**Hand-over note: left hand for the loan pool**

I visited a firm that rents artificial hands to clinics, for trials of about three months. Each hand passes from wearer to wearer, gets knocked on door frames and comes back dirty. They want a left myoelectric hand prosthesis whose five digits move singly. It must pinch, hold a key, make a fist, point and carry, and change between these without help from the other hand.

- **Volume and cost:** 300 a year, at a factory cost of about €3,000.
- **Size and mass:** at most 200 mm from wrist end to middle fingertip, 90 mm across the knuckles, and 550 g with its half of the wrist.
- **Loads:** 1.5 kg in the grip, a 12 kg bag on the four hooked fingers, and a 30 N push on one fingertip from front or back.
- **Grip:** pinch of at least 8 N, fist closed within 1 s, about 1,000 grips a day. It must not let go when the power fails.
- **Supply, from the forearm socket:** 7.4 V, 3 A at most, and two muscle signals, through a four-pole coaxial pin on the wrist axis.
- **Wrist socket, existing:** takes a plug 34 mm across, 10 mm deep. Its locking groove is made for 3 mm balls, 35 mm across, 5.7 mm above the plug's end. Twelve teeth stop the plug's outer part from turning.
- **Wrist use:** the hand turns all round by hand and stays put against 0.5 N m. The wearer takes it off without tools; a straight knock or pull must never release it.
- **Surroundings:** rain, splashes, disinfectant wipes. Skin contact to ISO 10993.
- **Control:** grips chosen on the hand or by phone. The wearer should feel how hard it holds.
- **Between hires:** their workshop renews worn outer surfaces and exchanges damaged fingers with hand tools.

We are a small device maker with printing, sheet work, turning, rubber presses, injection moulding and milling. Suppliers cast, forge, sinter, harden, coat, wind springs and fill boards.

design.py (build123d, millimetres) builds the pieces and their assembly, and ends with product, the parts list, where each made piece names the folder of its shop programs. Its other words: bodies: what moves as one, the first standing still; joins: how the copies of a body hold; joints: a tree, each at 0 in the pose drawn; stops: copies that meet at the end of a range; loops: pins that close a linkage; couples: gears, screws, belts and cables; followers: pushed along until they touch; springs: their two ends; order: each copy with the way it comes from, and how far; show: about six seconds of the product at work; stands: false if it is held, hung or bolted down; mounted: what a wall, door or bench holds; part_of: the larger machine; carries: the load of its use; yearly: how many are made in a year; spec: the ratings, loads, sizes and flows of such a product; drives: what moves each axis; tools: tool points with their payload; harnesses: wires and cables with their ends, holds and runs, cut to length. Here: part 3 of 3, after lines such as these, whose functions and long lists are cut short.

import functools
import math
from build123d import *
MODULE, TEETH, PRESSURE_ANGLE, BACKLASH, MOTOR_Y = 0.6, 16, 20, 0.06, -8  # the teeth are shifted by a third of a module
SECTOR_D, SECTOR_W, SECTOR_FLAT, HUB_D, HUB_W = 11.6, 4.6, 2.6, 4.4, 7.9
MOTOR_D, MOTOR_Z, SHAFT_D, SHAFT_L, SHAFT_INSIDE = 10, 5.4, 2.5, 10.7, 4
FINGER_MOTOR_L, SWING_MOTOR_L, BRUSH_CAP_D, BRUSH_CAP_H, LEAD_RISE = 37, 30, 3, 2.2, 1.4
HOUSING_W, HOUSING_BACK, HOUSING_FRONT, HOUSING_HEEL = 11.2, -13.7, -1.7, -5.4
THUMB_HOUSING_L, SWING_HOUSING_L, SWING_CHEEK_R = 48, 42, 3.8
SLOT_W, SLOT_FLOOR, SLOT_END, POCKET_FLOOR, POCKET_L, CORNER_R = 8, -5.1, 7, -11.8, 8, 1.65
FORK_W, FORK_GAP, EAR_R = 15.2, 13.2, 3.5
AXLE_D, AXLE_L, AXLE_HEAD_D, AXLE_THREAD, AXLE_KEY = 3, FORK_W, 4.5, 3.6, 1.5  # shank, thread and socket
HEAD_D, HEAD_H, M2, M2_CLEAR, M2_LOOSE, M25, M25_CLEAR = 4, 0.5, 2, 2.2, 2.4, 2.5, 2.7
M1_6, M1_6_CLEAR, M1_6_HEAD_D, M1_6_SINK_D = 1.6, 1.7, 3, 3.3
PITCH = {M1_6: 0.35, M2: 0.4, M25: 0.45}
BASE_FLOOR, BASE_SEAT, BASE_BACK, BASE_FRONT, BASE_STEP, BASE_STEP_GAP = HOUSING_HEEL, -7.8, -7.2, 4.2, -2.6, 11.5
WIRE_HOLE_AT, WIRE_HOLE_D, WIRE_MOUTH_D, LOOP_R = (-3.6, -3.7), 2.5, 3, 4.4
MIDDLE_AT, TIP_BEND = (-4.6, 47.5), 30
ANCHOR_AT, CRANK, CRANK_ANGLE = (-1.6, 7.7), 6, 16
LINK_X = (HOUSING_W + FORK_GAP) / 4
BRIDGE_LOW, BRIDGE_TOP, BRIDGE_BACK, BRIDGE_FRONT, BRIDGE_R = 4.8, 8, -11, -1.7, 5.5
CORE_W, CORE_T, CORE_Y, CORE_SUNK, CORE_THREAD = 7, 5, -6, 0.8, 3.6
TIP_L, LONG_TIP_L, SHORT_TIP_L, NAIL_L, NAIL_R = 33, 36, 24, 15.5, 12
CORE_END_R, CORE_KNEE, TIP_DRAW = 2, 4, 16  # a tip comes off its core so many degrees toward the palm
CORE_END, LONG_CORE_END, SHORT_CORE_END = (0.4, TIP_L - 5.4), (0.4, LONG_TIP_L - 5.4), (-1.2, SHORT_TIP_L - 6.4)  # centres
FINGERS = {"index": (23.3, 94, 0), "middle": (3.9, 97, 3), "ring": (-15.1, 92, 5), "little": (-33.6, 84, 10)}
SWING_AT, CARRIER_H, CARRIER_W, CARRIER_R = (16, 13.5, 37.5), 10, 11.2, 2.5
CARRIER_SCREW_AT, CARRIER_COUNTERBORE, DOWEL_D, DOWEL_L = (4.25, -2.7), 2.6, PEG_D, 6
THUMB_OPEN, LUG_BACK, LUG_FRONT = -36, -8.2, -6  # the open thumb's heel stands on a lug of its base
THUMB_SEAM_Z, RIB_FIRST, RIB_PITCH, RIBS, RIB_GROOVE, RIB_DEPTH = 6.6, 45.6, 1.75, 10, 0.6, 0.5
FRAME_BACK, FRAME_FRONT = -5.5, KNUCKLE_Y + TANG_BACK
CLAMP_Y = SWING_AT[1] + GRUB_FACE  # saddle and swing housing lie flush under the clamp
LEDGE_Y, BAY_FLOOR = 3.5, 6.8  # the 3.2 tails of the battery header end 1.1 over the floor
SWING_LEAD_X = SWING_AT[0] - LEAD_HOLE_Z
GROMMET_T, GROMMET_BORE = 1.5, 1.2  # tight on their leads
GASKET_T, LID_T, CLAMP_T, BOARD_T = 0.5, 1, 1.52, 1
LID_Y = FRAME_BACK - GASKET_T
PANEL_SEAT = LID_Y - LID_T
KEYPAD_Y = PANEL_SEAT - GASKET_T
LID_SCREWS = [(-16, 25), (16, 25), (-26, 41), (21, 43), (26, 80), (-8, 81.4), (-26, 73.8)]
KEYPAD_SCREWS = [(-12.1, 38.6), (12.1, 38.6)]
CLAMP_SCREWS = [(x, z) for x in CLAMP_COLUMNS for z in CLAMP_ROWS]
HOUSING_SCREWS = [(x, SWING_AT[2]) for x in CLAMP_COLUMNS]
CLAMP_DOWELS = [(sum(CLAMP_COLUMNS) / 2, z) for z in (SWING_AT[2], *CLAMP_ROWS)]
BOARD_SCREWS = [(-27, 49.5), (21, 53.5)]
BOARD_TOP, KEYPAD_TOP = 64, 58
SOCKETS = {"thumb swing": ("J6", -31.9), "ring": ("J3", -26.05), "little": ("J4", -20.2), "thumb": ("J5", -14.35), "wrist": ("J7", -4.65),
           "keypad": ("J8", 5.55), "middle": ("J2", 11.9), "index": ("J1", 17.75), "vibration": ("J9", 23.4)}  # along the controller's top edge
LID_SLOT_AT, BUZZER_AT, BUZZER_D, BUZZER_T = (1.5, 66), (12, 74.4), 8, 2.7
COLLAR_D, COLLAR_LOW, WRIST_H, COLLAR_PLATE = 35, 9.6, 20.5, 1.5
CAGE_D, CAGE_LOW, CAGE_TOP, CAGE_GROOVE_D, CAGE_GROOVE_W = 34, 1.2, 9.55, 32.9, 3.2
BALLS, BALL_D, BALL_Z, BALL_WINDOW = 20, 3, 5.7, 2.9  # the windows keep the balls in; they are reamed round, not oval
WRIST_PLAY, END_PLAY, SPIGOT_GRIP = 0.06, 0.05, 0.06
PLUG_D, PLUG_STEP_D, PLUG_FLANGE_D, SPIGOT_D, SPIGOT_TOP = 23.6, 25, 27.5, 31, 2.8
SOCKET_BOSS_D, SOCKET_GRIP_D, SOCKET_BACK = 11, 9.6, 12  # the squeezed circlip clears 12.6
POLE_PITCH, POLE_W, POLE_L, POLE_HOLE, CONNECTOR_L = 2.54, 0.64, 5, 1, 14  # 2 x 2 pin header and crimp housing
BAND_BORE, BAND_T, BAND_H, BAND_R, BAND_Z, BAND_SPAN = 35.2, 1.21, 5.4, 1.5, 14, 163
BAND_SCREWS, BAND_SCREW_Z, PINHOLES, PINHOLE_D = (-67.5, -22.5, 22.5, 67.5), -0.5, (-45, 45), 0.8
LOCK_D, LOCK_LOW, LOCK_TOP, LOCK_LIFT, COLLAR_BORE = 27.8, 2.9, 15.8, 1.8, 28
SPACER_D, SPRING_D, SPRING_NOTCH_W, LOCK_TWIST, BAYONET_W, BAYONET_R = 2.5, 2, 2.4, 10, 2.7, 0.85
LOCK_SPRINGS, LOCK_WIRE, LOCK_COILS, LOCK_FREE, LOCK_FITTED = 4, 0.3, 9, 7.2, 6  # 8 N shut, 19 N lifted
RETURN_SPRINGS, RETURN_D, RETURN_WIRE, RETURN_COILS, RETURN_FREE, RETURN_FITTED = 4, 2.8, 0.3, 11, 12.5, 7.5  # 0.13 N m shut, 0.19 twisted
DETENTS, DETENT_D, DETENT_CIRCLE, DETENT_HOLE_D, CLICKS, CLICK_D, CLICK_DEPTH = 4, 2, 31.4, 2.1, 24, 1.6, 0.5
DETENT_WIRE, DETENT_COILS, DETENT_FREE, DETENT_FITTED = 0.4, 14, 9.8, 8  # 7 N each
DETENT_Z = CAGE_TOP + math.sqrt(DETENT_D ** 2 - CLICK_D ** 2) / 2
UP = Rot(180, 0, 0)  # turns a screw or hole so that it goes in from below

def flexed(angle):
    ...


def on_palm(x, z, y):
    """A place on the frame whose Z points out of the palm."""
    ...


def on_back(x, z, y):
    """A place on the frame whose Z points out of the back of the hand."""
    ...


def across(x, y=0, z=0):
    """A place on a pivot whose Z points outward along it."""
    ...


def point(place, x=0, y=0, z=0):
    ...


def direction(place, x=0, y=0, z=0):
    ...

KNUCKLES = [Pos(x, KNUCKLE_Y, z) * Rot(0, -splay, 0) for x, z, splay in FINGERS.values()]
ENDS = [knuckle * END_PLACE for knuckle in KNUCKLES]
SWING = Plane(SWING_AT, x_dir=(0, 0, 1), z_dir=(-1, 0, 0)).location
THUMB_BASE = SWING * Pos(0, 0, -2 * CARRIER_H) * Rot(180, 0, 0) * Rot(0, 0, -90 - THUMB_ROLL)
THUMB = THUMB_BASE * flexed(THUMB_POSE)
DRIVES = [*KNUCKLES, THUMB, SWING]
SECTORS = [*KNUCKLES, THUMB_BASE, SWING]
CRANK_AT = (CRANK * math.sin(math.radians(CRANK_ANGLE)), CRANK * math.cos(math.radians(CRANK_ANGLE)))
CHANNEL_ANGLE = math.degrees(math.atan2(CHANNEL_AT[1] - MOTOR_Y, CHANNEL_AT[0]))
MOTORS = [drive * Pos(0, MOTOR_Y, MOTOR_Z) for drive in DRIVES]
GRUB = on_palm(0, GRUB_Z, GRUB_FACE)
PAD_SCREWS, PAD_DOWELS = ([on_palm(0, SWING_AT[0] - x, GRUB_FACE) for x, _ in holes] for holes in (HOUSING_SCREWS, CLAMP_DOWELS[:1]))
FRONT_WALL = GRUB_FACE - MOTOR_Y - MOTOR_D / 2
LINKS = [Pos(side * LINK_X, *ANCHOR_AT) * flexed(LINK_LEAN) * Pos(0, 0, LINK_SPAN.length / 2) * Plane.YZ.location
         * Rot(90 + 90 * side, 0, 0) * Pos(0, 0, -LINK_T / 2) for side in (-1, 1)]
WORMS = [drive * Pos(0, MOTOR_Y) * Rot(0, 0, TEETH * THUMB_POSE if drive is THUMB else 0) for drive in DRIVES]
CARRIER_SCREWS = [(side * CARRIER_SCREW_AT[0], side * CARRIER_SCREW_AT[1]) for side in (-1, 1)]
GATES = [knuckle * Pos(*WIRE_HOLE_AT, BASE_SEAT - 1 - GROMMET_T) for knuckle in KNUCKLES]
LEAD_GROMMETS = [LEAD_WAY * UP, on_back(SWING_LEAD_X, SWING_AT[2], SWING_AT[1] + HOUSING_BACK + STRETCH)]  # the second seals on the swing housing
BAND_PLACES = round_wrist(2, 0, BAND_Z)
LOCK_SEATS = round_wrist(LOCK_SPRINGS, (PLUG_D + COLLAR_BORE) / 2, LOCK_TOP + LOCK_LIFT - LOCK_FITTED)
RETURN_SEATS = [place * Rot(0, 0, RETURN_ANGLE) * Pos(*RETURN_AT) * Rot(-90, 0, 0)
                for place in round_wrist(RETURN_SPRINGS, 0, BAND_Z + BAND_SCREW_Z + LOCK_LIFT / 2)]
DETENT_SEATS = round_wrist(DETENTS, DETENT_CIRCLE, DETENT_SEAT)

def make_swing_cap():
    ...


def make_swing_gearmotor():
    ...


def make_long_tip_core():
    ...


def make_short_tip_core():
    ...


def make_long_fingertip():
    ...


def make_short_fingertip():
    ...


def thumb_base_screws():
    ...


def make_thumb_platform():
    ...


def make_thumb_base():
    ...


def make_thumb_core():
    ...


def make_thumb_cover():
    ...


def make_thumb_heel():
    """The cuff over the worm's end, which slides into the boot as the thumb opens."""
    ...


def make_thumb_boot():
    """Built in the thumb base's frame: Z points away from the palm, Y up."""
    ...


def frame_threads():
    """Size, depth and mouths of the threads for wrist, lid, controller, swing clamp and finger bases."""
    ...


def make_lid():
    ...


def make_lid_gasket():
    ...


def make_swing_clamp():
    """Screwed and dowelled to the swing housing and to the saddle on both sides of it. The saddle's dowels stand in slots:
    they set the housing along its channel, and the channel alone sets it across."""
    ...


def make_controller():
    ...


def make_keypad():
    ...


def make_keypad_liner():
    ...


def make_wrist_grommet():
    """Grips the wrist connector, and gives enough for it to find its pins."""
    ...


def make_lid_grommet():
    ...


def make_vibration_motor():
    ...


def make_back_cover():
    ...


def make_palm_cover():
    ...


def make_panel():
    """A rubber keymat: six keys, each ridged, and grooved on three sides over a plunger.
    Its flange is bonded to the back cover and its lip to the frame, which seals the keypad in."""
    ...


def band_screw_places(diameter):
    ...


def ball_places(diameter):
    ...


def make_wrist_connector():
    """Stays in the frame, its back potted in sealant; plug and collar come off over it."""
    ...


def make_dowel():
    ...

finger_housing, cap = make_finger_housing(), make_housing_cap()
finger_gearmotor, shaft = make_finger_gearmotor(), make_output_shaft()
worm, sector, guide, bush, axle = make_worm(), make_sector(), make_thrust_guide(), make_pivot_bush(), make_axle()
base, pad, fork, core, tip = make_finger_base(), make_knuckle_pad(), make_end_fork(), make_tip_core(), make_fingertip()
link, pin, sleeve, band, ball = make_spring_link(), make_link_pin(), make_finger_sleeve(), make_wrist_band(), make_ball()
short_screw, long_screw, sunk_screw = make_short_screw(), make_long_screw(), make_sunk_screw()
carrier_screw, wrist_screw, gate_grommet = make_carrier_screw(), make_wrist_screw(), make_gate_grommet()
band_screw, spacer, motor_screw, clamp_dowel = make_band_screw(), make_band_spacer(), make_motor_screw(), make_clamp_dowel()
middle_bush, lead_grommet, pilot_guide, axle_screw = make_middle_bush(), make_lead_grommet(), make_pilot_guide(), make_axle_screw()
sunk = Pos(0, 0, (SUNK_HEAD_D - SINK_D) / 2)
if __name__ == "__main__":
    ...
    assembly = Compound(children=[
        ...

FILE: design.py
        *[motor * finger_gearmotor for motor in MOTORS[:-1]],  # Finger gearmotor
        MOTORS[-1] * make_swing_gearmotor(),  # Swing gearmotor-1
        *[place * Pos(0, 0, MOTOR_Z) * shaft for place in WORMS[:-1]],  # Finger motor shaft
        WORMS[-1] * Pos(0, 0, MOTOR_Z) * shaft,  # Swing motor shaft-1
        *[drive * GRUB * motor_screw for drive in DRIVES],  # Motor screw
        *[knuckle * cap for knuckle in KNUCKLES],  # Housing cap
        SWING * Pos(0, MOTOR_Y, SWING_HOUSING_L) * make_swing_cap(),  # Swing cap-1
        *[place * worm for place in WORMS],  # Worm
        *[drive * Pos(0, MOTOR_Y, POCKET_L / 2) * UP * guide for drive in DRIVES],  # Thrust guide
        *[drive * Pos(0, MOTOR_Y, -POCKET_L / 2) * pilot_guide for drive in DRIVES],  # Pilot guide
        *[place * sector for place in SECTORS],  # Sector
        *[drive * across(side * HOUSING_W / 2) * bush for drive in DRIVES for side in (-1, 1)],  # Pivot bush
        *[knuckle * across(side * HOUSING_W / 2, *MIDDLE_AT) * middle_bush for knuckle in KNUCKLES for side in (-1, 1)],  # Middle bush
        *[place * across(-AXLE_L / 2) * axle for place in SECTORS + ENDS],  # Axle
        *[place * across(AXLE_L / 2) * axle_screw for place in SECTORS + ENDS],  # Axle screw
        *[place * pad for place in SECTORS[:-1]],  # Knuckle pad
        *[end * fork for end in ENDS],  # End fork
        *[knuckle * place * link for knuckle in KNUCKLES for place in LINKS],  # Spring link
        *[knuckle * across(side * FORK_W / 2, *ANCHOR_AT) * pin for knuckle in KNUCKLES for side in (-1, 1)],  # Link pin
        *[end * across(side * FORK_W / 2, *CRANK_AT) * pin for end in ENDS for side in (-1, 1)],  # Link pin
        *[end * core for end in (ENDS[0], ENDS[2])],  # Tip core
        ENDS[1] * make_long_tip_core(),  # Long tip core-1
        ENDS[3] * make_short_tip_core(),  # Short tip core-1
        *[end * Pos(0, CORE_Y, BRIDGE_LOW) * UP * sunk * sunk_screw for end in ENDS],  # Core screw
        *[end * tip for end in (ENDS[0], ENDS[2])],  # Fingertip
        ENDS[1] * make_long_fingertip(),  # Long fingertip-1
        ENDS[3] * make_short_fingertip(),  # Short fingertip-1
        *[knuckle * sleeve for knuckle in KNUCKLES],  # Finger sleeve
        SWING * make_thumb_platform(),  # Thumb platform-1
        THUMB_BASE * make_thumb_base(),  # Thumb base-1
        SWING * Pos(0, 0, -CARRIER_H - DOWEL_L / 2) * make_dowel(),  # Dowel-1
        *[SWING * Pos(x, y, BASE_FLOOR - CARRIER_COUNTERBORE) * carrier_screw for x, y in CARRIER_SCREWS],  # Carrier screw
        THUMB * make_thumb_core(),  # Thumb core-1
        THUMB * make_thumb_cover(),  # Thumb cover-1
        THUMB * make_thumb_heel(),  # Thumb heel-1
        THUMB_BASE * make_thumb_boot(),  # Thumb boot-1
        on_back(0, 0, CLAMP_Y + CLAMP_T) * make_swing_clamp(),  # Swing clamp-1
        *[on_palm(x, z, CLAMP_Y + CLAMP_T) * long_screw for x, z in CLAMP_SCREWS],  # Clamp screw
        *[on_palm(x, z, CLAMP_Y + CLAMP_T) * short_screw for x, z in HOUSING_SCREWS],  # Housing screw
        *[on_back(x, z, CLAMP_Y + CLAMP_T) * clamp_dowel for x, z in CLAMP_DOWELS],  # Clamp dowel
        *[place * lead_grommet for place in LEAD_GROMMETS],  # Lead grommet
        *[gate * gate_grommet for gate in GATES],  # Gate grommet
        Pos(0, 0, WRIST_H) * make_wrist_grommet(),  # Wrist grommet-1
        Pos(0, 0, SOCKET_BACK) * make_wrist_connector(),  # Wrist connector-1
        on_back(*LID_SLOT_AT, LID_Y) * make_lid_grommet(),  # Lid grommet-1
        on_back(0, 0, LEDGE_Y) * make_controller(),  # Controller-1
        *[on_back(x, z, LEDGE_Y - BOARD_T) * short_screw for x, z in BOARD_SCREWS],  # Board screw
        on_back(*BUZZER_AT, BAY_FLOOR) * make_vibration_motor(),  # Vibration motor-1
        on_back(0, 0, FRAME_BACK) * make_lid_gasket(),  # Lid gasket-1
        on_back(0, 0, LID_Y) * make_lid(),  # Lid-1
        *[on_back(x, z, PANEL_SEAT) * short_screw for x, z in LID_SCREWS],  # Lid screw
        on_back(0, 0, PANEL_SEAT) * make_keypad_liner(),  # Keypad liner-1
        on_back(0, 0, KEYPAD_Y) * make_keypad(),  # Keypad-1
        *[on_back(x, z, KEYPAD_Y - BOARD_T) * long_screw for x, z in KEYPAD_SCREWS],  # Keypad screw
        Pos() * make_panel(),  # Panel-1
        Pos() * make_back_cover(),  # Back cover-1
        Pos() * make_palm_cover(),  # Palm cover-1
    ])


# ---------------------------------------------------------------- product
def copies(piece, first, last=None):
    """Copies 1 to first, or first to last."""
    return [f"{piece}-{n}" for n in (range(first, last + 1) if last else range(1, first + 1))]


def pair(piece, n):
    return copies(piece, 2 * n - 1, 2 * n)


def xyz(vector):
    return [round(value, 5) for value in vector]


def put(names, place=Pos(), way=None, travel=20):
    """A step of the order; way is given in the frame of place."""
    step = {"put": [names] if isinstance(names, str) else names}
    return {**step, "from": xyz(direction(place, *way)), "travel": travel} if way else step


def led_in(name, place, *moves):
    return {"put": [name], "path": [xyz(direction(place, *move)) for move in moves]}


def hinge(name, on, moves, place, axis=(-1, 0, 0), **more):
    return {"name": name, "type": "hinge", "on": on, "moves": moves, "at": xyz(place.position), "axis": xyz(direction(place, *axis)), **more}


def wrist_slide(name, moves, at, travel):
    return {"name": name, "type": "slide", "on": "palm", "moves": moves, "at": xyz(at), "axis": [0, 0, 1], "range": [0, round(travel, 2)]}


def wrist_spring(name, body, seat, length):
    return {"copy": name, "from": [body, xyz(seat.position)], "to": ["palm", xyz(point(seat, z=length))]}


def thread(d, place, depth, male=False):
    return {"male": male, "d": d, "pitch": PITCH[d], "from": xyz(place.position), "to": xyz(point(place, 0, 0, -depth))}


def made(material, finish, *names):
    return {name: {"folder": name.lower().replace(" ", "_"), "material": material, "finish": finish,
                   **({"threads": TAPPED[name]} if name in TAPPED else {})} for name in names}


def low_head(length, *names):
    return {name: {"bought": f"ultra-low-head socket screw M2x{length}, A4 stainless, with locking patch", **A4,
                   "threads": [thread(M2, Pos(), length, male=True)]} for name in names}


A4 = {"material": "stainless steel 316", "finish": "stainless steel"}
CORE_THREADS = [thread(M2, Pos(0, CORE_Y, BRIDGE_TOP - CORE_SUNK) * UP, CORE_THREAD)]

TAPPED = {
    "Axle": [thread(M2, Pos(0, 0, -AXLE_L) * UP, AXLE_THREAD)],
    "Tip core": CORE_THREADS,
    "Long tip core": CORE_THREADS,
    "Short tip core": CORE_THREADS,
    "Thumb base": [thread(M2, Pos(at) * UP, CARRIER_H + BASE_FLOOR) for at in thumb_base_screws()],
    "Finger housing": [thread(M2, GRUB, FRONT_WALL)],
    "Thumb housing": [thread(M2, GRUB, FRONT_WALL)],
    "Swing housing": [thread(M2, place, FRONT_WALL) for place in (GRUB, *PAD_SCREWS)],
    "Lock sleeve": [thread(M1_6, place, (LOCK_D - PLUG_D) / 2) for place in band_screw_places(LOCK_D)],
    "Palm frame": [thread(d, place, depth) for d, depth, places in frame_threads() for place in places],
}
MOTOR_RPM, FINGER_TORQUES, SWING_TORQUES = 340, (0.07, 0.15), (0.035, 0.087)  # unloaded; N m, rated and peak
FINGER_AMPS, SWING_AMPS = 1, 0.625  # at peak
GEARMOTOR = "coreless DC gear motor 10 x {}, 7.4 V {} A, planetary gearbox 42:1, {} rpm unloaded, {} N m ({} peak), sealed shaft, flat on the case"
FINGER_MOTOR = GEARMOTOR.format(FINGER_MOTOR_L, 0.45, MOTOR_RPM, *FINGER_TORQUES)
SWING_MOTOR = GEARMOTOR.format(SWING_MOTOR_L, 0.25, MOTOR_RPM, *SWING_TORQUES)
PIECES = {
    **made("aluminium 7075-T6", "#232323 anodised", "Palm frame", "Finger base", "Finger housing", "Thumb housing", "Swing housing",
           "End fork", "Thumb platform", "Thumb base", "Wrist collar", "Wrist plug"),
    **made("aluminium 6061-T6", "aluminium", "Tip core", "Long tip core", "Short tip core"),
    **made("aluminium 5052-H32", "#232323 anodised", "Wrist band"),
    **made("stainless steel 303", "stainless steel", "Index ring", "Band spacer"),
    **made("stainless steel 420", "stainless steel", "Axle", "Worm", "Lock sleeve"),
    **made("stainless steel 420", "blackened steel", "Ball cage"),
    **made("stainless steel 304", "stainless steel", "Swing clamp", "Lock spring", "Return spring", "Detent spring"),
    **made("stainless spring steel 301", "stainless steel", "Spring link"),
    **made("phosphor bronze", "#5a4c3a bronze", "Sector", "Thrust guide", "Pilot guide", "Pivot bush", "Middle bush", "Link pin"),
    **made("ABS", "black plastic", "Swing cap", "Lid"),  # the radio sends through the lid
    **made("PA12", "grey plastic", "Thumb core"),
    **made("silicone", "#ececec plastic", "Back cover", "Palm cover", "Panel", "Finger sleeve", "Fingertip", "Long fingertip",
           "Short fingertip", "Knuckle pad", "Thumb cover", "Thumb heel", "Thumb boot", "Housing cap"),
    **made("silicone", "black rubber", "Lead grommet", "Gate grommet", "Wrist grommet", "Lid grommet"),
    **made("foam", "grey rubber", "Lid gasket"),  # closed-cell
    **made("PET", "white plastic", "Keypad liner"),
    **made("FR4", "green plastic", "Controller", "Keypad"),
    "Finger gearmotor": {"bought": FINGER_MOTOR, "material": "steel", "finish": "steel", "grams": 17},
    "Finger motor shaft": {"bought": FINGER_MOTOR, "material": "steel", "finish": "steel", "grams": 0.4},
    "Swing gearmotor": {"bought": SWING_MOTOR, "material": "steel", "finish": "steel", "grams": 14},
    "Swing motor shaft": {"bought": SWING_MOTOR, "material": "steel", "finish": "steel", "grams": 0.4},
    "Vibration motor": {"bought": "coin vibration motor 8 x 2.7, 3 V 70 mA, self-adhesive", "material": "steel", "finish": "steel", "grams": 0.7},
    "Coaxial socket": {"bought": "four-pole coaxial socket for quick-disconnect wrists, pin header on its back, 12 V 4 A", "material": "PBT-GF30",
                       "finish": "black plastic", "grams": 4},
    "Wrist connector": {"bought": "crimp housing Dupont 2x2, 2.54 pitch, gold-plated contacts, 3 A", "material": "PBT-GF30",
                        "finish": "black plastic", "grams": 0.5},
    "Ball": {"bought": "BALL 3", "finish": "#4a4a4a steel"},
    "Detent ball": {"bought": "BALL 2"},
    "Circlip": {"bought": "internal circlip DIN 472 21 x 1, stainless", "material": "stainless spring steel 301", "finish": "stainless steel",
                "flexible": True},
    "Dowel": {"bought": "ISO2338 3x6", **A4},
    "Clamp dowel": {"bought": "ISO2338 2x4", **A4},
    # The standard screws go in with medium thread locker, which also seals their holes.
    "Motor screw": {"bought": "ISO4026 M2x3", **A4},
    "Band screw": {"bought": "countersunk socket screw M1.6x6, A4 stainless", **A4, "threads": [thread(M1_6, Pos(0, 0, -1), 5, male=True)]},
    "Wrist screw": {"bought": "ISO4762 M2.5x8", **A4},
    "Carrier screw": {"bought": "ISO4762 M2x6", **A4},
    "Base screw": {"bought": "ISO10642 M2x5", **A4},
    "Core screw": {"bought": "ISO10642 M2x5", **A4, "finish": "blackened steel"},
    **low_head(3, "Axle screw"),
    **low_head(4, "Housing screw", "Board screw", "Lid screw"),
    **low_head(6, "Clamp screw", "Keypad screw"),
}
PIECES["Link pin"]["set"] = True

HOUSINGS = copies("Finger housing", 4) + ["Thumb housing-1", "Swing housing-1"]
GEARMOTORS = copies("Finger gearmotor", 5) + ["Swing gearmotor-1"]
SHAFTS = copies("Finger motor shaft", 5) + ["Swing motor shaft-1"]
TIPS = ["Fingertip-1", "Long fingertip-1", "Fingertip-2", "Short fingertip-1"]
CORES = ["Tip core-1", "Long tip core-1", "Tip core-2", "Short tip core-1"]
AXES = [*FINGERS, "thumb", "thumb swing"]
CARRIERS = [*FINGERS, "thumb", "palm"]  # the body that each motor rides on
# Gasket and potted grommets shut the bay, the bonded panel shuts the keypad in, and both boards are varnished.
FRAME_GROMMETS = [*copies("Lead grommet", 2), *copies("Gate grommet", 4), "Wrist grommet-1"]
PAYLOAD, HOOK_LOAD, TIP_LOAD = 1.5, 120, 30  # kg in the grip; newtons of a bag that hangs on the fingers, and of a push on one tip
KNUCKLE_RANGE, SWING_RANGE, THUMB_RANGE = [0, 90], [0, 90], [THUMB_OPEN, 25]
FORKS = [*copies("Finger base", 4), "Thumb base-1", "Thumb platform-1", *copies("End fork", 4)]  # in the order of their axles
BAND_PARTS = 2 * len(BAND_SCREWS)


def guides(n):
    return [f"Pilot guide-{n}", f"Thrust guide-{n}"]


def drive_copies(n):
    return [HOUSINGS[n - 1], GEARMOTORS[n - 1], f"Motor screw-{n}", *guides(n), *pair("Pivot bush", n)]


def pads(n):
    return [] if DRIVES[n - 1] is SWING else [f"Knuckle pad-{n}"]


def pivot_copies(n):
    return [f"Sector-{n}", *pads(n), f"Axle-{n}", f"Axle screw-{n}"]


def drive_steps(n, closure):
    place = DRIVES[n - 1]
    return [put(HOUSINGS[n - 1]),
            *[led_in(name, place, (0, 0, 2 * way), (0, 25, 0)) for name, way in zip(guides(n), (1, -1))],
            *[put(name, place, (side, 0, 0), 8) for name, side in zip(pair("Pivot bush", n), (-1, 1))],
            put(f"Worm-{n}", place, (0, 1, 0), 25),
            put([GEARMOTORS[n - 1], SHAFTS[n - 1]], place, (0, 0, 1), 60),  # greased, and turning slowly until the flat finds the worm
            put(f"Motor screw-{n}", place, (0, 1, 0), 10),
            put(closure, place, (0, 0, 1), 10),
            put(f"Sector-{n}", place, (0, 1, 0)),
            *[put(name, SECTORS[n - 1], (0, 0, -1)) for name in pads(n)]]


def axle_steps(n, place):
    return [put(f"Axle-{n}", place, (-1, 0, 0), 30), put(f"Axle screw-{n}", place, (1, 0, 0), 10)]


def pin_steps(n, place):
    return [led_in(name, place, (-3 * side, 0, 0), (0, 15, 0)) for name, side in zip(pair("Link pin", n), (-1, 1))]


def finger_steps(n, name):
    knuckle, end = KNUCKLES[n - 1], ENDS[n - 1]
    base = {"group": f"{name} base", "steps": [
        put(f"Finger base-{n}"),
        put(pair("Spring link", n), knuckle, (0, 0, 1)),
        *pin_steps(n, knuckle)]}
    segment = {"group": f"{name} end", "steps": [
        put(f"End fork-{n}"),
        put(CORES[n - 1], end, (0, 0, 1), 10),
        put(f"Core screw-{n}", end, (0, 0, -1))]}
    finger = {"group": name, "steps": [
        *drive_steps(n, f"Housing cap-{n}"),
        led_in(f"@{name} base", knuckle, (0, 0, -2), (0, -30, 0)),
        *axle_steps(n, knuckle),
        *[put(bush, knuckle, (side, 0, 0), 8) for bush, side in zip(pair("Middle bush", n), (-1, 1))],
        put(f"Finger sleeve-{n}", knuckle, (0, 0, 1), 55),
        put(f"@{name} end", knuckle, (0, -0.35, 1)),
        *pin_steps(n + 4, end),
        *axle_steps(n + 6, end),
        put(TIPS[n - 1], end * flexed(TIP_DRAW), (0, 0, 1), 30)]}
    return [base, segment, finger]


bodies = {
    # Cage, balls and index ring come off with the hand; plugged in, they are locked and keyed to the forearm socket.
    "socket": ["Ball cage-1", "Index ring-1", *copies("Ball", BALLS)],
    "lock": ["Lock sleeve-1", *copies("Wrist band", 2), *copies("Band spacer", BAND_PARTS), *copies("Band screw", BAND_PARTS)],
    "palm": ["Palm frame-1", "Wrist plug-1", "Wrist collar-1", *copies("Lock spring", LOCK_SPRINGS), *copies("Detent spring", DETENTS),
             *copies("Return spring", RETURN_SPRINGS), *copies("Wrist screw", 4), "Coaxial socket-1", "Wrist connector-1",
             *copies("Finger base", 4), *copies("Base screw", 8), *copies("Link pin", 8),
             *[name for n in range(1, 5) for name in pivot_copies(n)], *drive_copies(6), "Swing cap-1", "Swing clamp-1",
             *copies("Clamp screw", 4), *copies("Housing screw", 2), *copies("Clamp dowel", 3),
             "Controller-1", *copies("Board screw", 2), "Vibration motor-1", "Lid gasket-1", "Lid-1",
             *copies("Lid screw", len(LID_SCREWS)), "Keypad liner-1", "Keypad-1", *copies("Keypad screw", 2), "Panel-1",
             *FRAME_GROMMETS, "Lid grommet-1", "Circlip-1", "Back cover-1", "Palm cover-1"],
    "thumb carrier": ["Thumb platform-1", "Thumb base-1", "Dowel-1", *copies("Carrier screw", 2), "Thumb boot-1",
                      *pivot_copies(5), *pivot_copies(6)],
    "thumb": [*drive_copies(5), "Thumb core-1", "Thumb cover-1", "Thumb heel-1"],
}
joints = [hinge("wrist", "socket", "palm", Pos(0, 0, CAGE_LOW), (0, 0, 1), holds_by=["Detent ball-1", "Ball cage-1"]),
          {"name": "release", "type": "turn-slide", "on": "palm", "moves": "lock", "at": [0, 0, BAND_Z], "axis": [0, 0, 1],
           "range": {"turn": [0, LOCK_TWIST], "slide": [0, LOCK_LIFT]}, "after": {"release.turn": LOCK_TWIST}},
          hinge("thumb swing", "palm", "thumb carrier", SWING, (1, 0, 0), range=SWING_RANGE),
          hinge("thumb", "thumb carrier", "thumb", THUMB, range=THUMB_RANGE)]
stops = [*[{"joint": "release.turn", "at": at, "between": ["Band spacer-1", "Wrist collar-1"]} for at in (0, LOCK_TWIST)],
         {"joint": "release.slide", "at": 0, "between": ["Lock sleeve-1", "Wrist plug-1"]},
         {"joint": "release.slide", "at": LOCK_LIFT, "between": ["Lock sleeve-1", "Wrist collar-1"]},
         {"joint": "thumb", "at": THUMB_OPEN, "between": ["Thumb housing-1", "Thumb base-1"]}]
springs = [*[wrist_spring(f"Lock spring-{n}", "lock", seat, LOCK_FITTED) for n, seat in enumerate(LOCK_SEATS, 1)],
           *[wrist_spring(f"Return spring-{n}", "lock", seat, RETURN_FITTED) for n, seat in enumerate(RETURN_SEATS, 1)]]
# Silicone is bonded with primed silicone adhesive, and is cut off and renewed in service.
# Thumb cover and finger sleeves are stretched on by 3.6 %; the cover has a bead, and each sleeve is shut in between head and end fork.
joins = [["Wrist connector-1", "Wrist grommet-1", "press"], ["Circlip-1", "Wrist plug-1", "snap"], ["Vibration motor-1", "Palm frame-1", "glue"],
         *[[name, "Palm frame-1", "glue"] for name in FRAME_GROMMETS], ["Lid grommet-1", "Lid-1", "press"],
         ["Index ring-1", "Ball cage-1", "press"], ["Clamp dowel-1", "Swing clamp-1", "press"],
         *[[name, "Palm frame-1", "press"] for name in copies("Clamp dowel", 2, 3)],
         *[[f"Axle-{n}", name, "press"] for n, name in enumerate(FORKS, 1)],
         ["Swing cap-1", "Swing housing-1", "glue"], ["Thumb core-1", "Thumb housing-1", "glue"], ["Thumb cover-1", "Thumb core-1", "snap"],
         ["Thumb heel-1", "Thumb housing-1", "glue"],
         ["Thumb boot-1", "Thumb platform-1", "glue"], ["Thumb boot-1", "Thumb base-1", "glue"],
         ["Back cover-1", "Palm frame-1", "glue"], ["Palm cover-1", "Palm frame-1", "glue"], ["Palm cover-1", "Back cover-1", "glue"],
         ["Panel-1", "Palm frame-1", "glue"], ["Back cover-1", "Panel-1", "glue"]]
loops, couples, followers, drives, order = [], [], [], [], []

for n, seat in enumerate(DETENT_SEATS, 1):
    name = f"detent {n}"
    bodies[name] = [f"Detent ball-{n}"]
    joints.append(wrist_slide(name, name, seat.position, CAGE_TOP + DETENT_D / 2 - DETENT_Z + END_PLAY))
    followers.append({"joint": name, "between": [f"Detent ball-{n}", "Ball cage-1"], "toward": -1})
    springs.append(wrist_spring(f"Detent spring-{n}", name, seat, DETENT_FITTED))

for n, (name, knuckle, end) in enumerate(zip(FINGERS, KNUCKLES, ENDS), 1):
    bodies[name] = [*drive_copies(n), f"Housing cap-{n}", f"Finger sleeve-{n}", *pair("Middle bush", n)]
    bodies[f"{name} tip"] = [f"End fork-{n}", CORES[n - 1], TIPS[n - 1], f"Core screw-{n}", f"Axle-{n + 6}", f"Axle screw-{n + 6}",
                             *pair("Link pin", n + 4)]
    joints += [hinge(name, "palm", name, knuckle, range=KNUCKLE_RANGE), hinge(f"{name} middle joint", name, f"{name} tip", end)]
    stops += [{"joint": name, "at": at, "between": [part, HOUSINGS[n - 1]]} for at, part in zip(KNUCKLE_RANGE, (f"Finger base-{n}", f"End fork-{n}"))]
    for link, side in zip(pair("Spring link", n), (-1, 1)):
        body = f"{name} link {'a' if side < 0 else 'b'}"
        bodies[body] = [link]
        joints.append(hinge(body, "palm", body, knuckle * Pos(side * LINK_X, *ANCHOR_AT)))
        loops.append({"between": [body, f"{name} tip"], "at": xyz(point(end, side * LINK_X, *CRANK_AT)), "axis": xyz(direction(end, 1))})
    joins += [*[[part, HOUSINGS[n - 1], "press"] for part in (f"Housing cap-{n}", *pair("Middle bush", n))],
              [TIPS[n - 1], CORES[n - 1], "glue"], *[[pin, f"Finger base-{n}", "stake"] for pin in pair("Link pin", n)],
              *[[pin, f"End fork-{n}", "stake"] for pin in pair("Link pin", n + 4)]]
    order += finger_steps(n, name)

# Greased, at a friction of 0.1, the worm (5.4 degrees of lead) and its guides pass on 34 % of the work. They lock down to a friction of 0.055,
# so there is no brake. At peak a fingertip presses with 10 N open and 11 N at the pinch, the thumb with 14 N, four first segments with 80 N.
# The hardened worm bears on the bronze along lines across the whole face: 80 N and 440 MPa at the rating, 170 N and 640 MPa at peak,
# and at rest 300 N from the bag and 590 N at most from 30 N on a fingertip. The links fold at 850 N; the teeth yield at 1050 N.
WORM_GAIN, JOINT_SPEED = 0.34 * TEETH, 6 * MOTOR_RPM // TEETH
for n, (axis, carrier, place) in enumerate(zip(AXES, CARRIERS, DRIVES), 1):
    bodies[f"{axis} worm"] = [f"Worm-{n}", SHAFTS[n - 1]]
    joints.append(hinge(f"{axis} worm", carrier, f"{axis} worm", place * Pos(0, MOTOR_Y, 0), (0, 0, 1)))
    couples.append({"follows": f"{axis} worm", "drive": axis, "ratio": TEETH, "between": [f"Worm-{n}", f"Sector-{n}"]})
    rated, peak = (math.floor(100 * WORM_GAIN * torque) / 100 for torque in (SWING_TORQUES if place is SWING else FINGER_TORQUES))
    drives.append({"joint": axis, "by": [GEARMOTORS[n - 1], SHAFTS[n - 1]], "rated": rated, "peak": peak, "speed": JOINT_SPEED})
    joins += [*[[name, f"Sector-{n}", "glue"] for name in pads(n)], *[[bush, HOUSINGS[n - 1], "press"] for bush in pair("Pivot bush", n)]]

FROM_BACK, FROM_PALM, FROM_BELOW, FROM_ABOVE = (0, -1, 0), (0, 1, 0), (0, 0, -1), (0, 0, 1)
order += [
    {"group": "swing drive", "steps": drive_steps(6, "Swing cap-1")},
    {"group": "thumb", "steps": [
        *drive_steps(5, "Thumb core-1"),
        put("Thumb base-1", THUMB_BASE, (0, 0, -1)),
        *axle_steps(5, THUMB_BASE),
        put("Thumb heel-1", THUMB, (0, 0, -1)),
        put("Dowel-1", THUMB_BASE, (0, 0, -1), 10),
        led_in("Thumb boot-1", THUMB_BASE, (0, -2.5, 0), (0, -3, -3), (0, -30, 0)),
        put("Thumb platform-1", SWING, (0, 0, 1)),
        put(copies("Carrier screw", 2), SWING, (0, 0, 1)),
        put("Thumb cover-1", THUMB, (0, 0, 1), 65),
        put("@swing drive", SWING, (0, 0, 1)),
        *axle_steps(6, SWING)]},
    {"group": "wrist", "steps": [
        put("Wrist plug-1"),
        put("Index ring-1", way=FROM_ABOVE),
        put("Lock sleeve-1", way=FROM_ABOVE),
        # Grease keeps balls and springs in their places until the wrist is shut.
        {"group": "cage", "steps": [put("Ball cage-1"), *[put(f"Ball-{n}", place, (0, 0, -1), 8) for n, place in enumerate(ball_places(1), 1)]]},
        put("@cage", way=FROM_ABOVE),
        put(copies("Lock spring", LOCK_SPRINGS), way=FROM_ABOVE),
        {"group": "collar", "steps": [put("Wrist collar-1"), put(copies("Detent spring", DETENTS), way=FROM_BELOW),
                                      put(copies("Detent ball", DETENTS), way=FROM_BELOW)]},
        put("@collar", way=FROM_ABOVE),
        *[put(f"Band spacer-{n}", place, (0, 0, 1), 8) for n, place in enumerate(band_screw_places(1), 1)],
        *[put(f"Return spring-{n}", seat, (1, 0, 0), 8) for n, seat in enumerate(RETURN_SEATS, 1)],
        *[put(f"Wrist band-{n}", place, (1, 0, 0)) for n, place in enumerate(BAND_PLACES, 1)],
        *[put(f"Band screw-{n}", place, (0, 0, 1), 8) for n, place in enumerate(band_screw_places(1), 1)]]},
    put("Palm frame-1"),
    put("Lead grommet-1", way=(1, 0, 0)),
    put([*copies("Gate grommet", 4), "Lead grommet-2"], way=FROM_BACK),
    put("Wrist grommet-1", way=FROM_BELOW),
    put("Wrist connector-1", way=FROM_BELOW),
    put(copies("Clamp dowel", 2, 3), way=FROM_PALM),
    put("@thumb", way=FROM_PALM, travel=40),
    put("Swing clamp-1", way=FROM_PALM),
    put("Clamp dowel-1", way=FROM_PALM),
    put(copies("Housing screw", 2) + copies("Clamp screw", 4), way=FROM_PALM),
    put("@wrist", way=FROM_BELOW),
    put(copies("Wrist screw", 4), way=FROM_BELOW, travel=30),
    put("Coaxial socket-1", way=FROM_BELOW),
    put("Circlip-1", way=FROM_BELOW),
    *[step for n, (name, knuckle) in enumerate(zip(FINGERS, KNUCKLES), 1)
      for step in (put(f"@{name}", knuckle, (0, 0, 1), 30), put(pair("Base screw", n), way=FROM_PALM, travel=10))],
    put("Controller-1", way=FROM_BACK),
    put(copies("Board screw", 2), way=FROM_BACK),
    put("Vibration motor-1", way=FROM_BACK),
    put("Lid gasket-1", way=FROM_BACK),
    put("Lid-1", way=FROM_BACK),
    put(copies("Lid screw", len(LID_SCREWS)), way=FROM_BACK),
    put("Lid grommet-1", way=FROM_BACK),
    put("Keypad liner-1", way=FROM_BACK),
    put("Keypad-1", way=FROM_BACK),
    put(copies("Keypad screw", 2), way=FROM_BACK),
    put("Panel-1", way=FROM_BACK),
    put("Back cover-1", way=FROM_BACK, travel=30),
    put("Palm cover-1", way=FROM_PALM, travel=30),
]


# Supply: 7.4 V from the protected two-cell pack in the forearm socket, through the coaxial socket, J7 and a 3 A fuse.
#   +BATT  six bridges, 2.5 A with all motors at their rating. Each cuts its motor back at the peak current and reports the current,
#          which gives the force. The processor tightens two digits at a time, and a pinch to 20 N at most.
#          Each bridge also counts its motor's commutator ripple, 19 counts a degree of the joint, from the metal stop of the open digit.
#   +3V3   linear regulator, 0.1 A: processor, radio, key ladder (J8) and vibration motor (J9, switched by a transistor)
#          J9 is a PicoBlade and J1 to J6 are JST SH, so the 3 V motor's plug fits no bridge.
#   J1 to J6  index, middle, ring, little, thumb and thumb swing motors, two leads each;  J7.1, J7.2  the two muscle electrodes
#   The power key puts the bridges to sleep; a prosthesis has no emergency stop.
# Motor leads are threaded as each drive is built; "after" names the step at which they are plugged in
def plug(name):
    return {"board": "Controller-1", "ref": SOCKETS[name][0], "keyed": "by the colour and the length of its leads"}


def gripped(grommet, place, thickness=GROMMET_T):
    return {"by": grommet, "at": xyz(point(place, z=thickness / 2)), "along": xyz(direction(place, z=1))}


def motor_harness(n, colour, run, gate):
    swing = DRIVES[n - 1] is SWING
    length, amps, turn = (SWING_MOTOR_L, SWING_AMPS, -90) if swing else (FINGER_MOTOR_L, FINGER_AMPS, CHANNEL_ANGLE)
    brushes = MOTORS[n - 1] * Rot(0, 0, turn)
    lead = {"on": GEARMOTORS[n - 1], "by": "lead", "at": xyz(point(brushes, BRUSH_CAP_D / 2, 0, length + LEAD_RISE)),
            "out": xyz(direction(brushes, 1)), "row": xyz(direction(brushes, 0, 1)), "pitch": 0.8}
    return {"name": f"{AXES[n - 1].capitalize()} motor", "after": "Board screw-2", "holds": {"gate": gate},
            "ends": {"motor": lead, "ctl": {**plug(AXES[n - 1]), "fitted_in_place": True}}, "runs": [["motor", *run, "ctl"]],
            "wires": [[f"M{n}A", "ctl.1", "motor.1", f"AWG30 flex {colour}", amps], [f"M{n}B", "ctl.2", "motor.2", "AWG30 flex black", amps]]}


def digit_harness(n, colour, gate, length, *run):
    """From the brush cap the leads lie straight in the channel along the motor, which guides them and is packed with silicone grease."""
    side = Vector(MOTOR_D / 2 + 0.65, 0).rotate(Axis.Z, CHANNEL_ANGLE)
    channel = [xyz(point(DRIVES[n - 1], side.X, MOTOR_Y + side.Y, z)) for z in (MOTOR_Z + FINGER_MOTOR_L - 0.5, 20, SLOT_END)]
    return motor_harness(n, colour, [length, *channel, *run], gate)


def finger_harness(n, colour, *bow):
    """Between channel and gate the leads make one loose turn round the sector's hub, which closes like a clock spring as the finger bends.
    Nothing slides, and the turn is too short to reach the worm."""
    lane, radius = -(SECTOR_W + SLOT_W) / 4, LOOP_R - 0.8
    coil = [xyz(point(KNUCKLES[n - 1] * Rot(45 * k, 0, 0), lane + 0.3 - 0.07 * k, -radius)) for k in range(9)]
    return digit_harness(n, colour, gripped(f"Gate grommet-{n}", GATES[n - 1]), 84, *coil, "gate", *bow)


def over_socket(name, height=5):
    """A U-turn from under the lid down into a socket."""
    x = SOCKETS[name][1]
    return [[x, FRAME_BACK + 1.6, BOARD_TOP], [x, FRAME_BACK + 1.8, BOARD_TOP + height - 1.5], [x, -1, BOARD_TOP + height + 1]]


harnesses = [
    finger_harness(1, "red", 23, [22, -1.5, 76]),
    finger_harness(2, "orange", 27, [6, -1.5, 79]),
    finger_harness(3, "yellow", 23, [-18, -1, 73]),
    finger_harness(4, "green", 37, [-33, 0, 68], [-26, -3, 66], [-17, -1, 72]),
    digit_harness(5, "grey", gripped("Lead grommet-1", LEAD_GROMMETS[0]),
                  92, xyz(point(THUMB, -3.2, -3.2, 0)), xyz(point(THUMB_BASE, -3.2, -3.6, 0)), [29, 9.5, 28.5], [22, 11, 27.5], [16, 10.5, 28],
                  "gate", 70, [2.5, 4, 29], [1.5, 0, 29.5], [3, -3.4, 34], [-3, -3.6, 46], *over_socket("thumb")),
    motor_harness(6, "violet", [4.5, "gate", 45, [SWING_LEAD_X, -3.8, 42], *over_socket("thumb swing")],
                  gripped("Lead grommet-2", LEAD_GROMMETS[1])),
    {"name": "Wrist", "after": "Board screw-2",
     "ends": {"coax": {"on": "Coaxial socket-1", "drawn": "Wrist connector-1", "by": "Dupont 2x2", "at": [0, 0, SOCKET_BACK + CONNECTOR_L],
                       "out": [0, 0, 1], "row": [1, 0, 0], "keyed": "by the peg of the coaxial socket"},
              "ctl": {**plug("wrist"), "fitted_in_place": True}},
     "runs": [["coax", 64, [1, -3.4, 33], [2, -3.6, 46], *over_socket("wrist", 7), "ctl"]],
     "wires": [["VIN", "coax.1", "ctl.4", "AWG26 PTFE red", 2.5], ["GND", "coax.2", "ctl.3", "AWG26 PTFE black", 2.5],
               ["EMG1", "coax.3", "ctl.2", "AWG30 PTFE white", 0.01], ["EMG2", "coax.4", "ctl.1", "AWG30 PTFE grey", 0.01]]},
    {"name": "Keypad", "after": "Keypad screw-2", "ends": {"ctl": {**plug("keypad"), "after": "Board screw-2"}, "keys": {"board": "Keypad-1", "ref": "J1"}},
     "runs": [["ctl", 24, [4, -1, 70], [LID_SLOT_AT[0], LID_Y, LID_SLOT_AT[1] + 1], "keys"]],
     "wires": [[net, f"ctl.{pin}", f"keys.{pin}", f"AWG32 flex {colour}", 0.01]
               for pin, (net, colour) in enumerate((("POWER_KEY", "red"), ("KEYS", "white"), ("GND", "black")), 1)]},
    {"name": "Vibration", "after": "Vibration motor-1",
     "ends": {"ctl": {**plug("vibration"), "keyed": "the only PicoBlade plug in the hand"},
              "motor": {"on": "Vibration motor-1", "by": "lead", "at": [BUZZER_AT[0] + BUZZER_D / 2, BAY_FLOOR - 1.5, BUZZER_AT[1]],
                        "out": [1, 0, 0], "row": [0, 0, 1], "pitch": 0.7}},
     "runs": [["motor", 14, "ctl"]],
     "wires": [["+3V3", "ctl.1", "motor.1", "AWG32 flex red", 0.07], ["VIB", "ctl.2", "motor.2", "AWG32 flex blue", 0.07]]},
]


def grip(fingers, swing, thumb, seconds, **single):
    return {"move": {**dict.fromkeys(FINGERS, fingers), **single, "thumb swing": swing, "thumb": thumb}, "seconds": seconds}


product = {
    "name": "Myoelectric hand prosthesis, left",
    "yearly": 300,
    "pieces": PIECES,
    "bodies": bodies,
    "joins": joins,
    "joints": joints,
    "stops": stops,
    "loops": loops,
    "couples": couples,
    "followers": followers,
    "springs": springs,
    "drives": drives,
    "tools": [*({"on": tip, "at": xyz(point(end, 0, 2, SHORT_TIP_L - 2)), "payload_kg": PAYLOAD / len(TIPS)} for tip, end in zip(TIPS, ENDS)),
              {"on": "Thumb cover-1", "at": xyz(point(THUMB, 0, 3, RIB_FIRST + RIBS * RIB_PITCH / 2)), "payload_kg": PAYLOAD / len(TIPS)},
              {"on": "Palm frame-1", "at": [-4, 30, 80], "payload_kg": PAYLOAD}],
    # The bag pulls along the arm at the wrist, and square to the first segments of the hooked fingers.
    "carries": [{"on": HOUSINGS[:4], "newtons": HOOK_LOAD, "way": way} for way in ([0, 0, 1], [0, -1, 0])],
    "harnesses": harnesses,
    "order": order,
    "show": [grip(0, 59, -35, 0.9),  # the thumb swings into opposition and opens
             grip(56, 59, -2.5, 0.9, ring=80, little=80),  # pinch, flat on flat
             grip(10, 59, -35, 0.7),
             grip(10, 35, -20, 0.6),
             grip(85, 35, -20, 0.8, index=0),  # pointing
             grip(85, 35, -0.5, 0.8, index=72),  # key grip
             grip(0, 0, 0, 0.9),
             {"move": {"wrist": 60}, "seconds": 0.7},
             {"move": {"wrist": 0}, "seconds": 0.7},
             {"move": {"release.turn": LOCK_TWIST}, "seconds": 0.3},
             {"move": {"release.slide": LOCK_LIFT}, "seconds": 0.3},
             {"move": {"release.slide": 0}, "seconds": 0.2},
             {"move": {"release.turn": 0}, "seconds": 0.2}],
    "stands": False,
    "mounted": ["Ball cage-1", "Index ring-1"],
    "part_of": "forearm prosthesis",
    "spec": {"grams": 435, "volts": 7.4, "size": [113, None, 177],
             "loads": [{"on": CORES[0], "newtons": TIP_LOAD, "way": xyz(direction(ENDS[0], 0, side)), "at": xyz(point(ENDS[0], 0, *CORE_END))}
                       for side in (-1, 1)]},
}
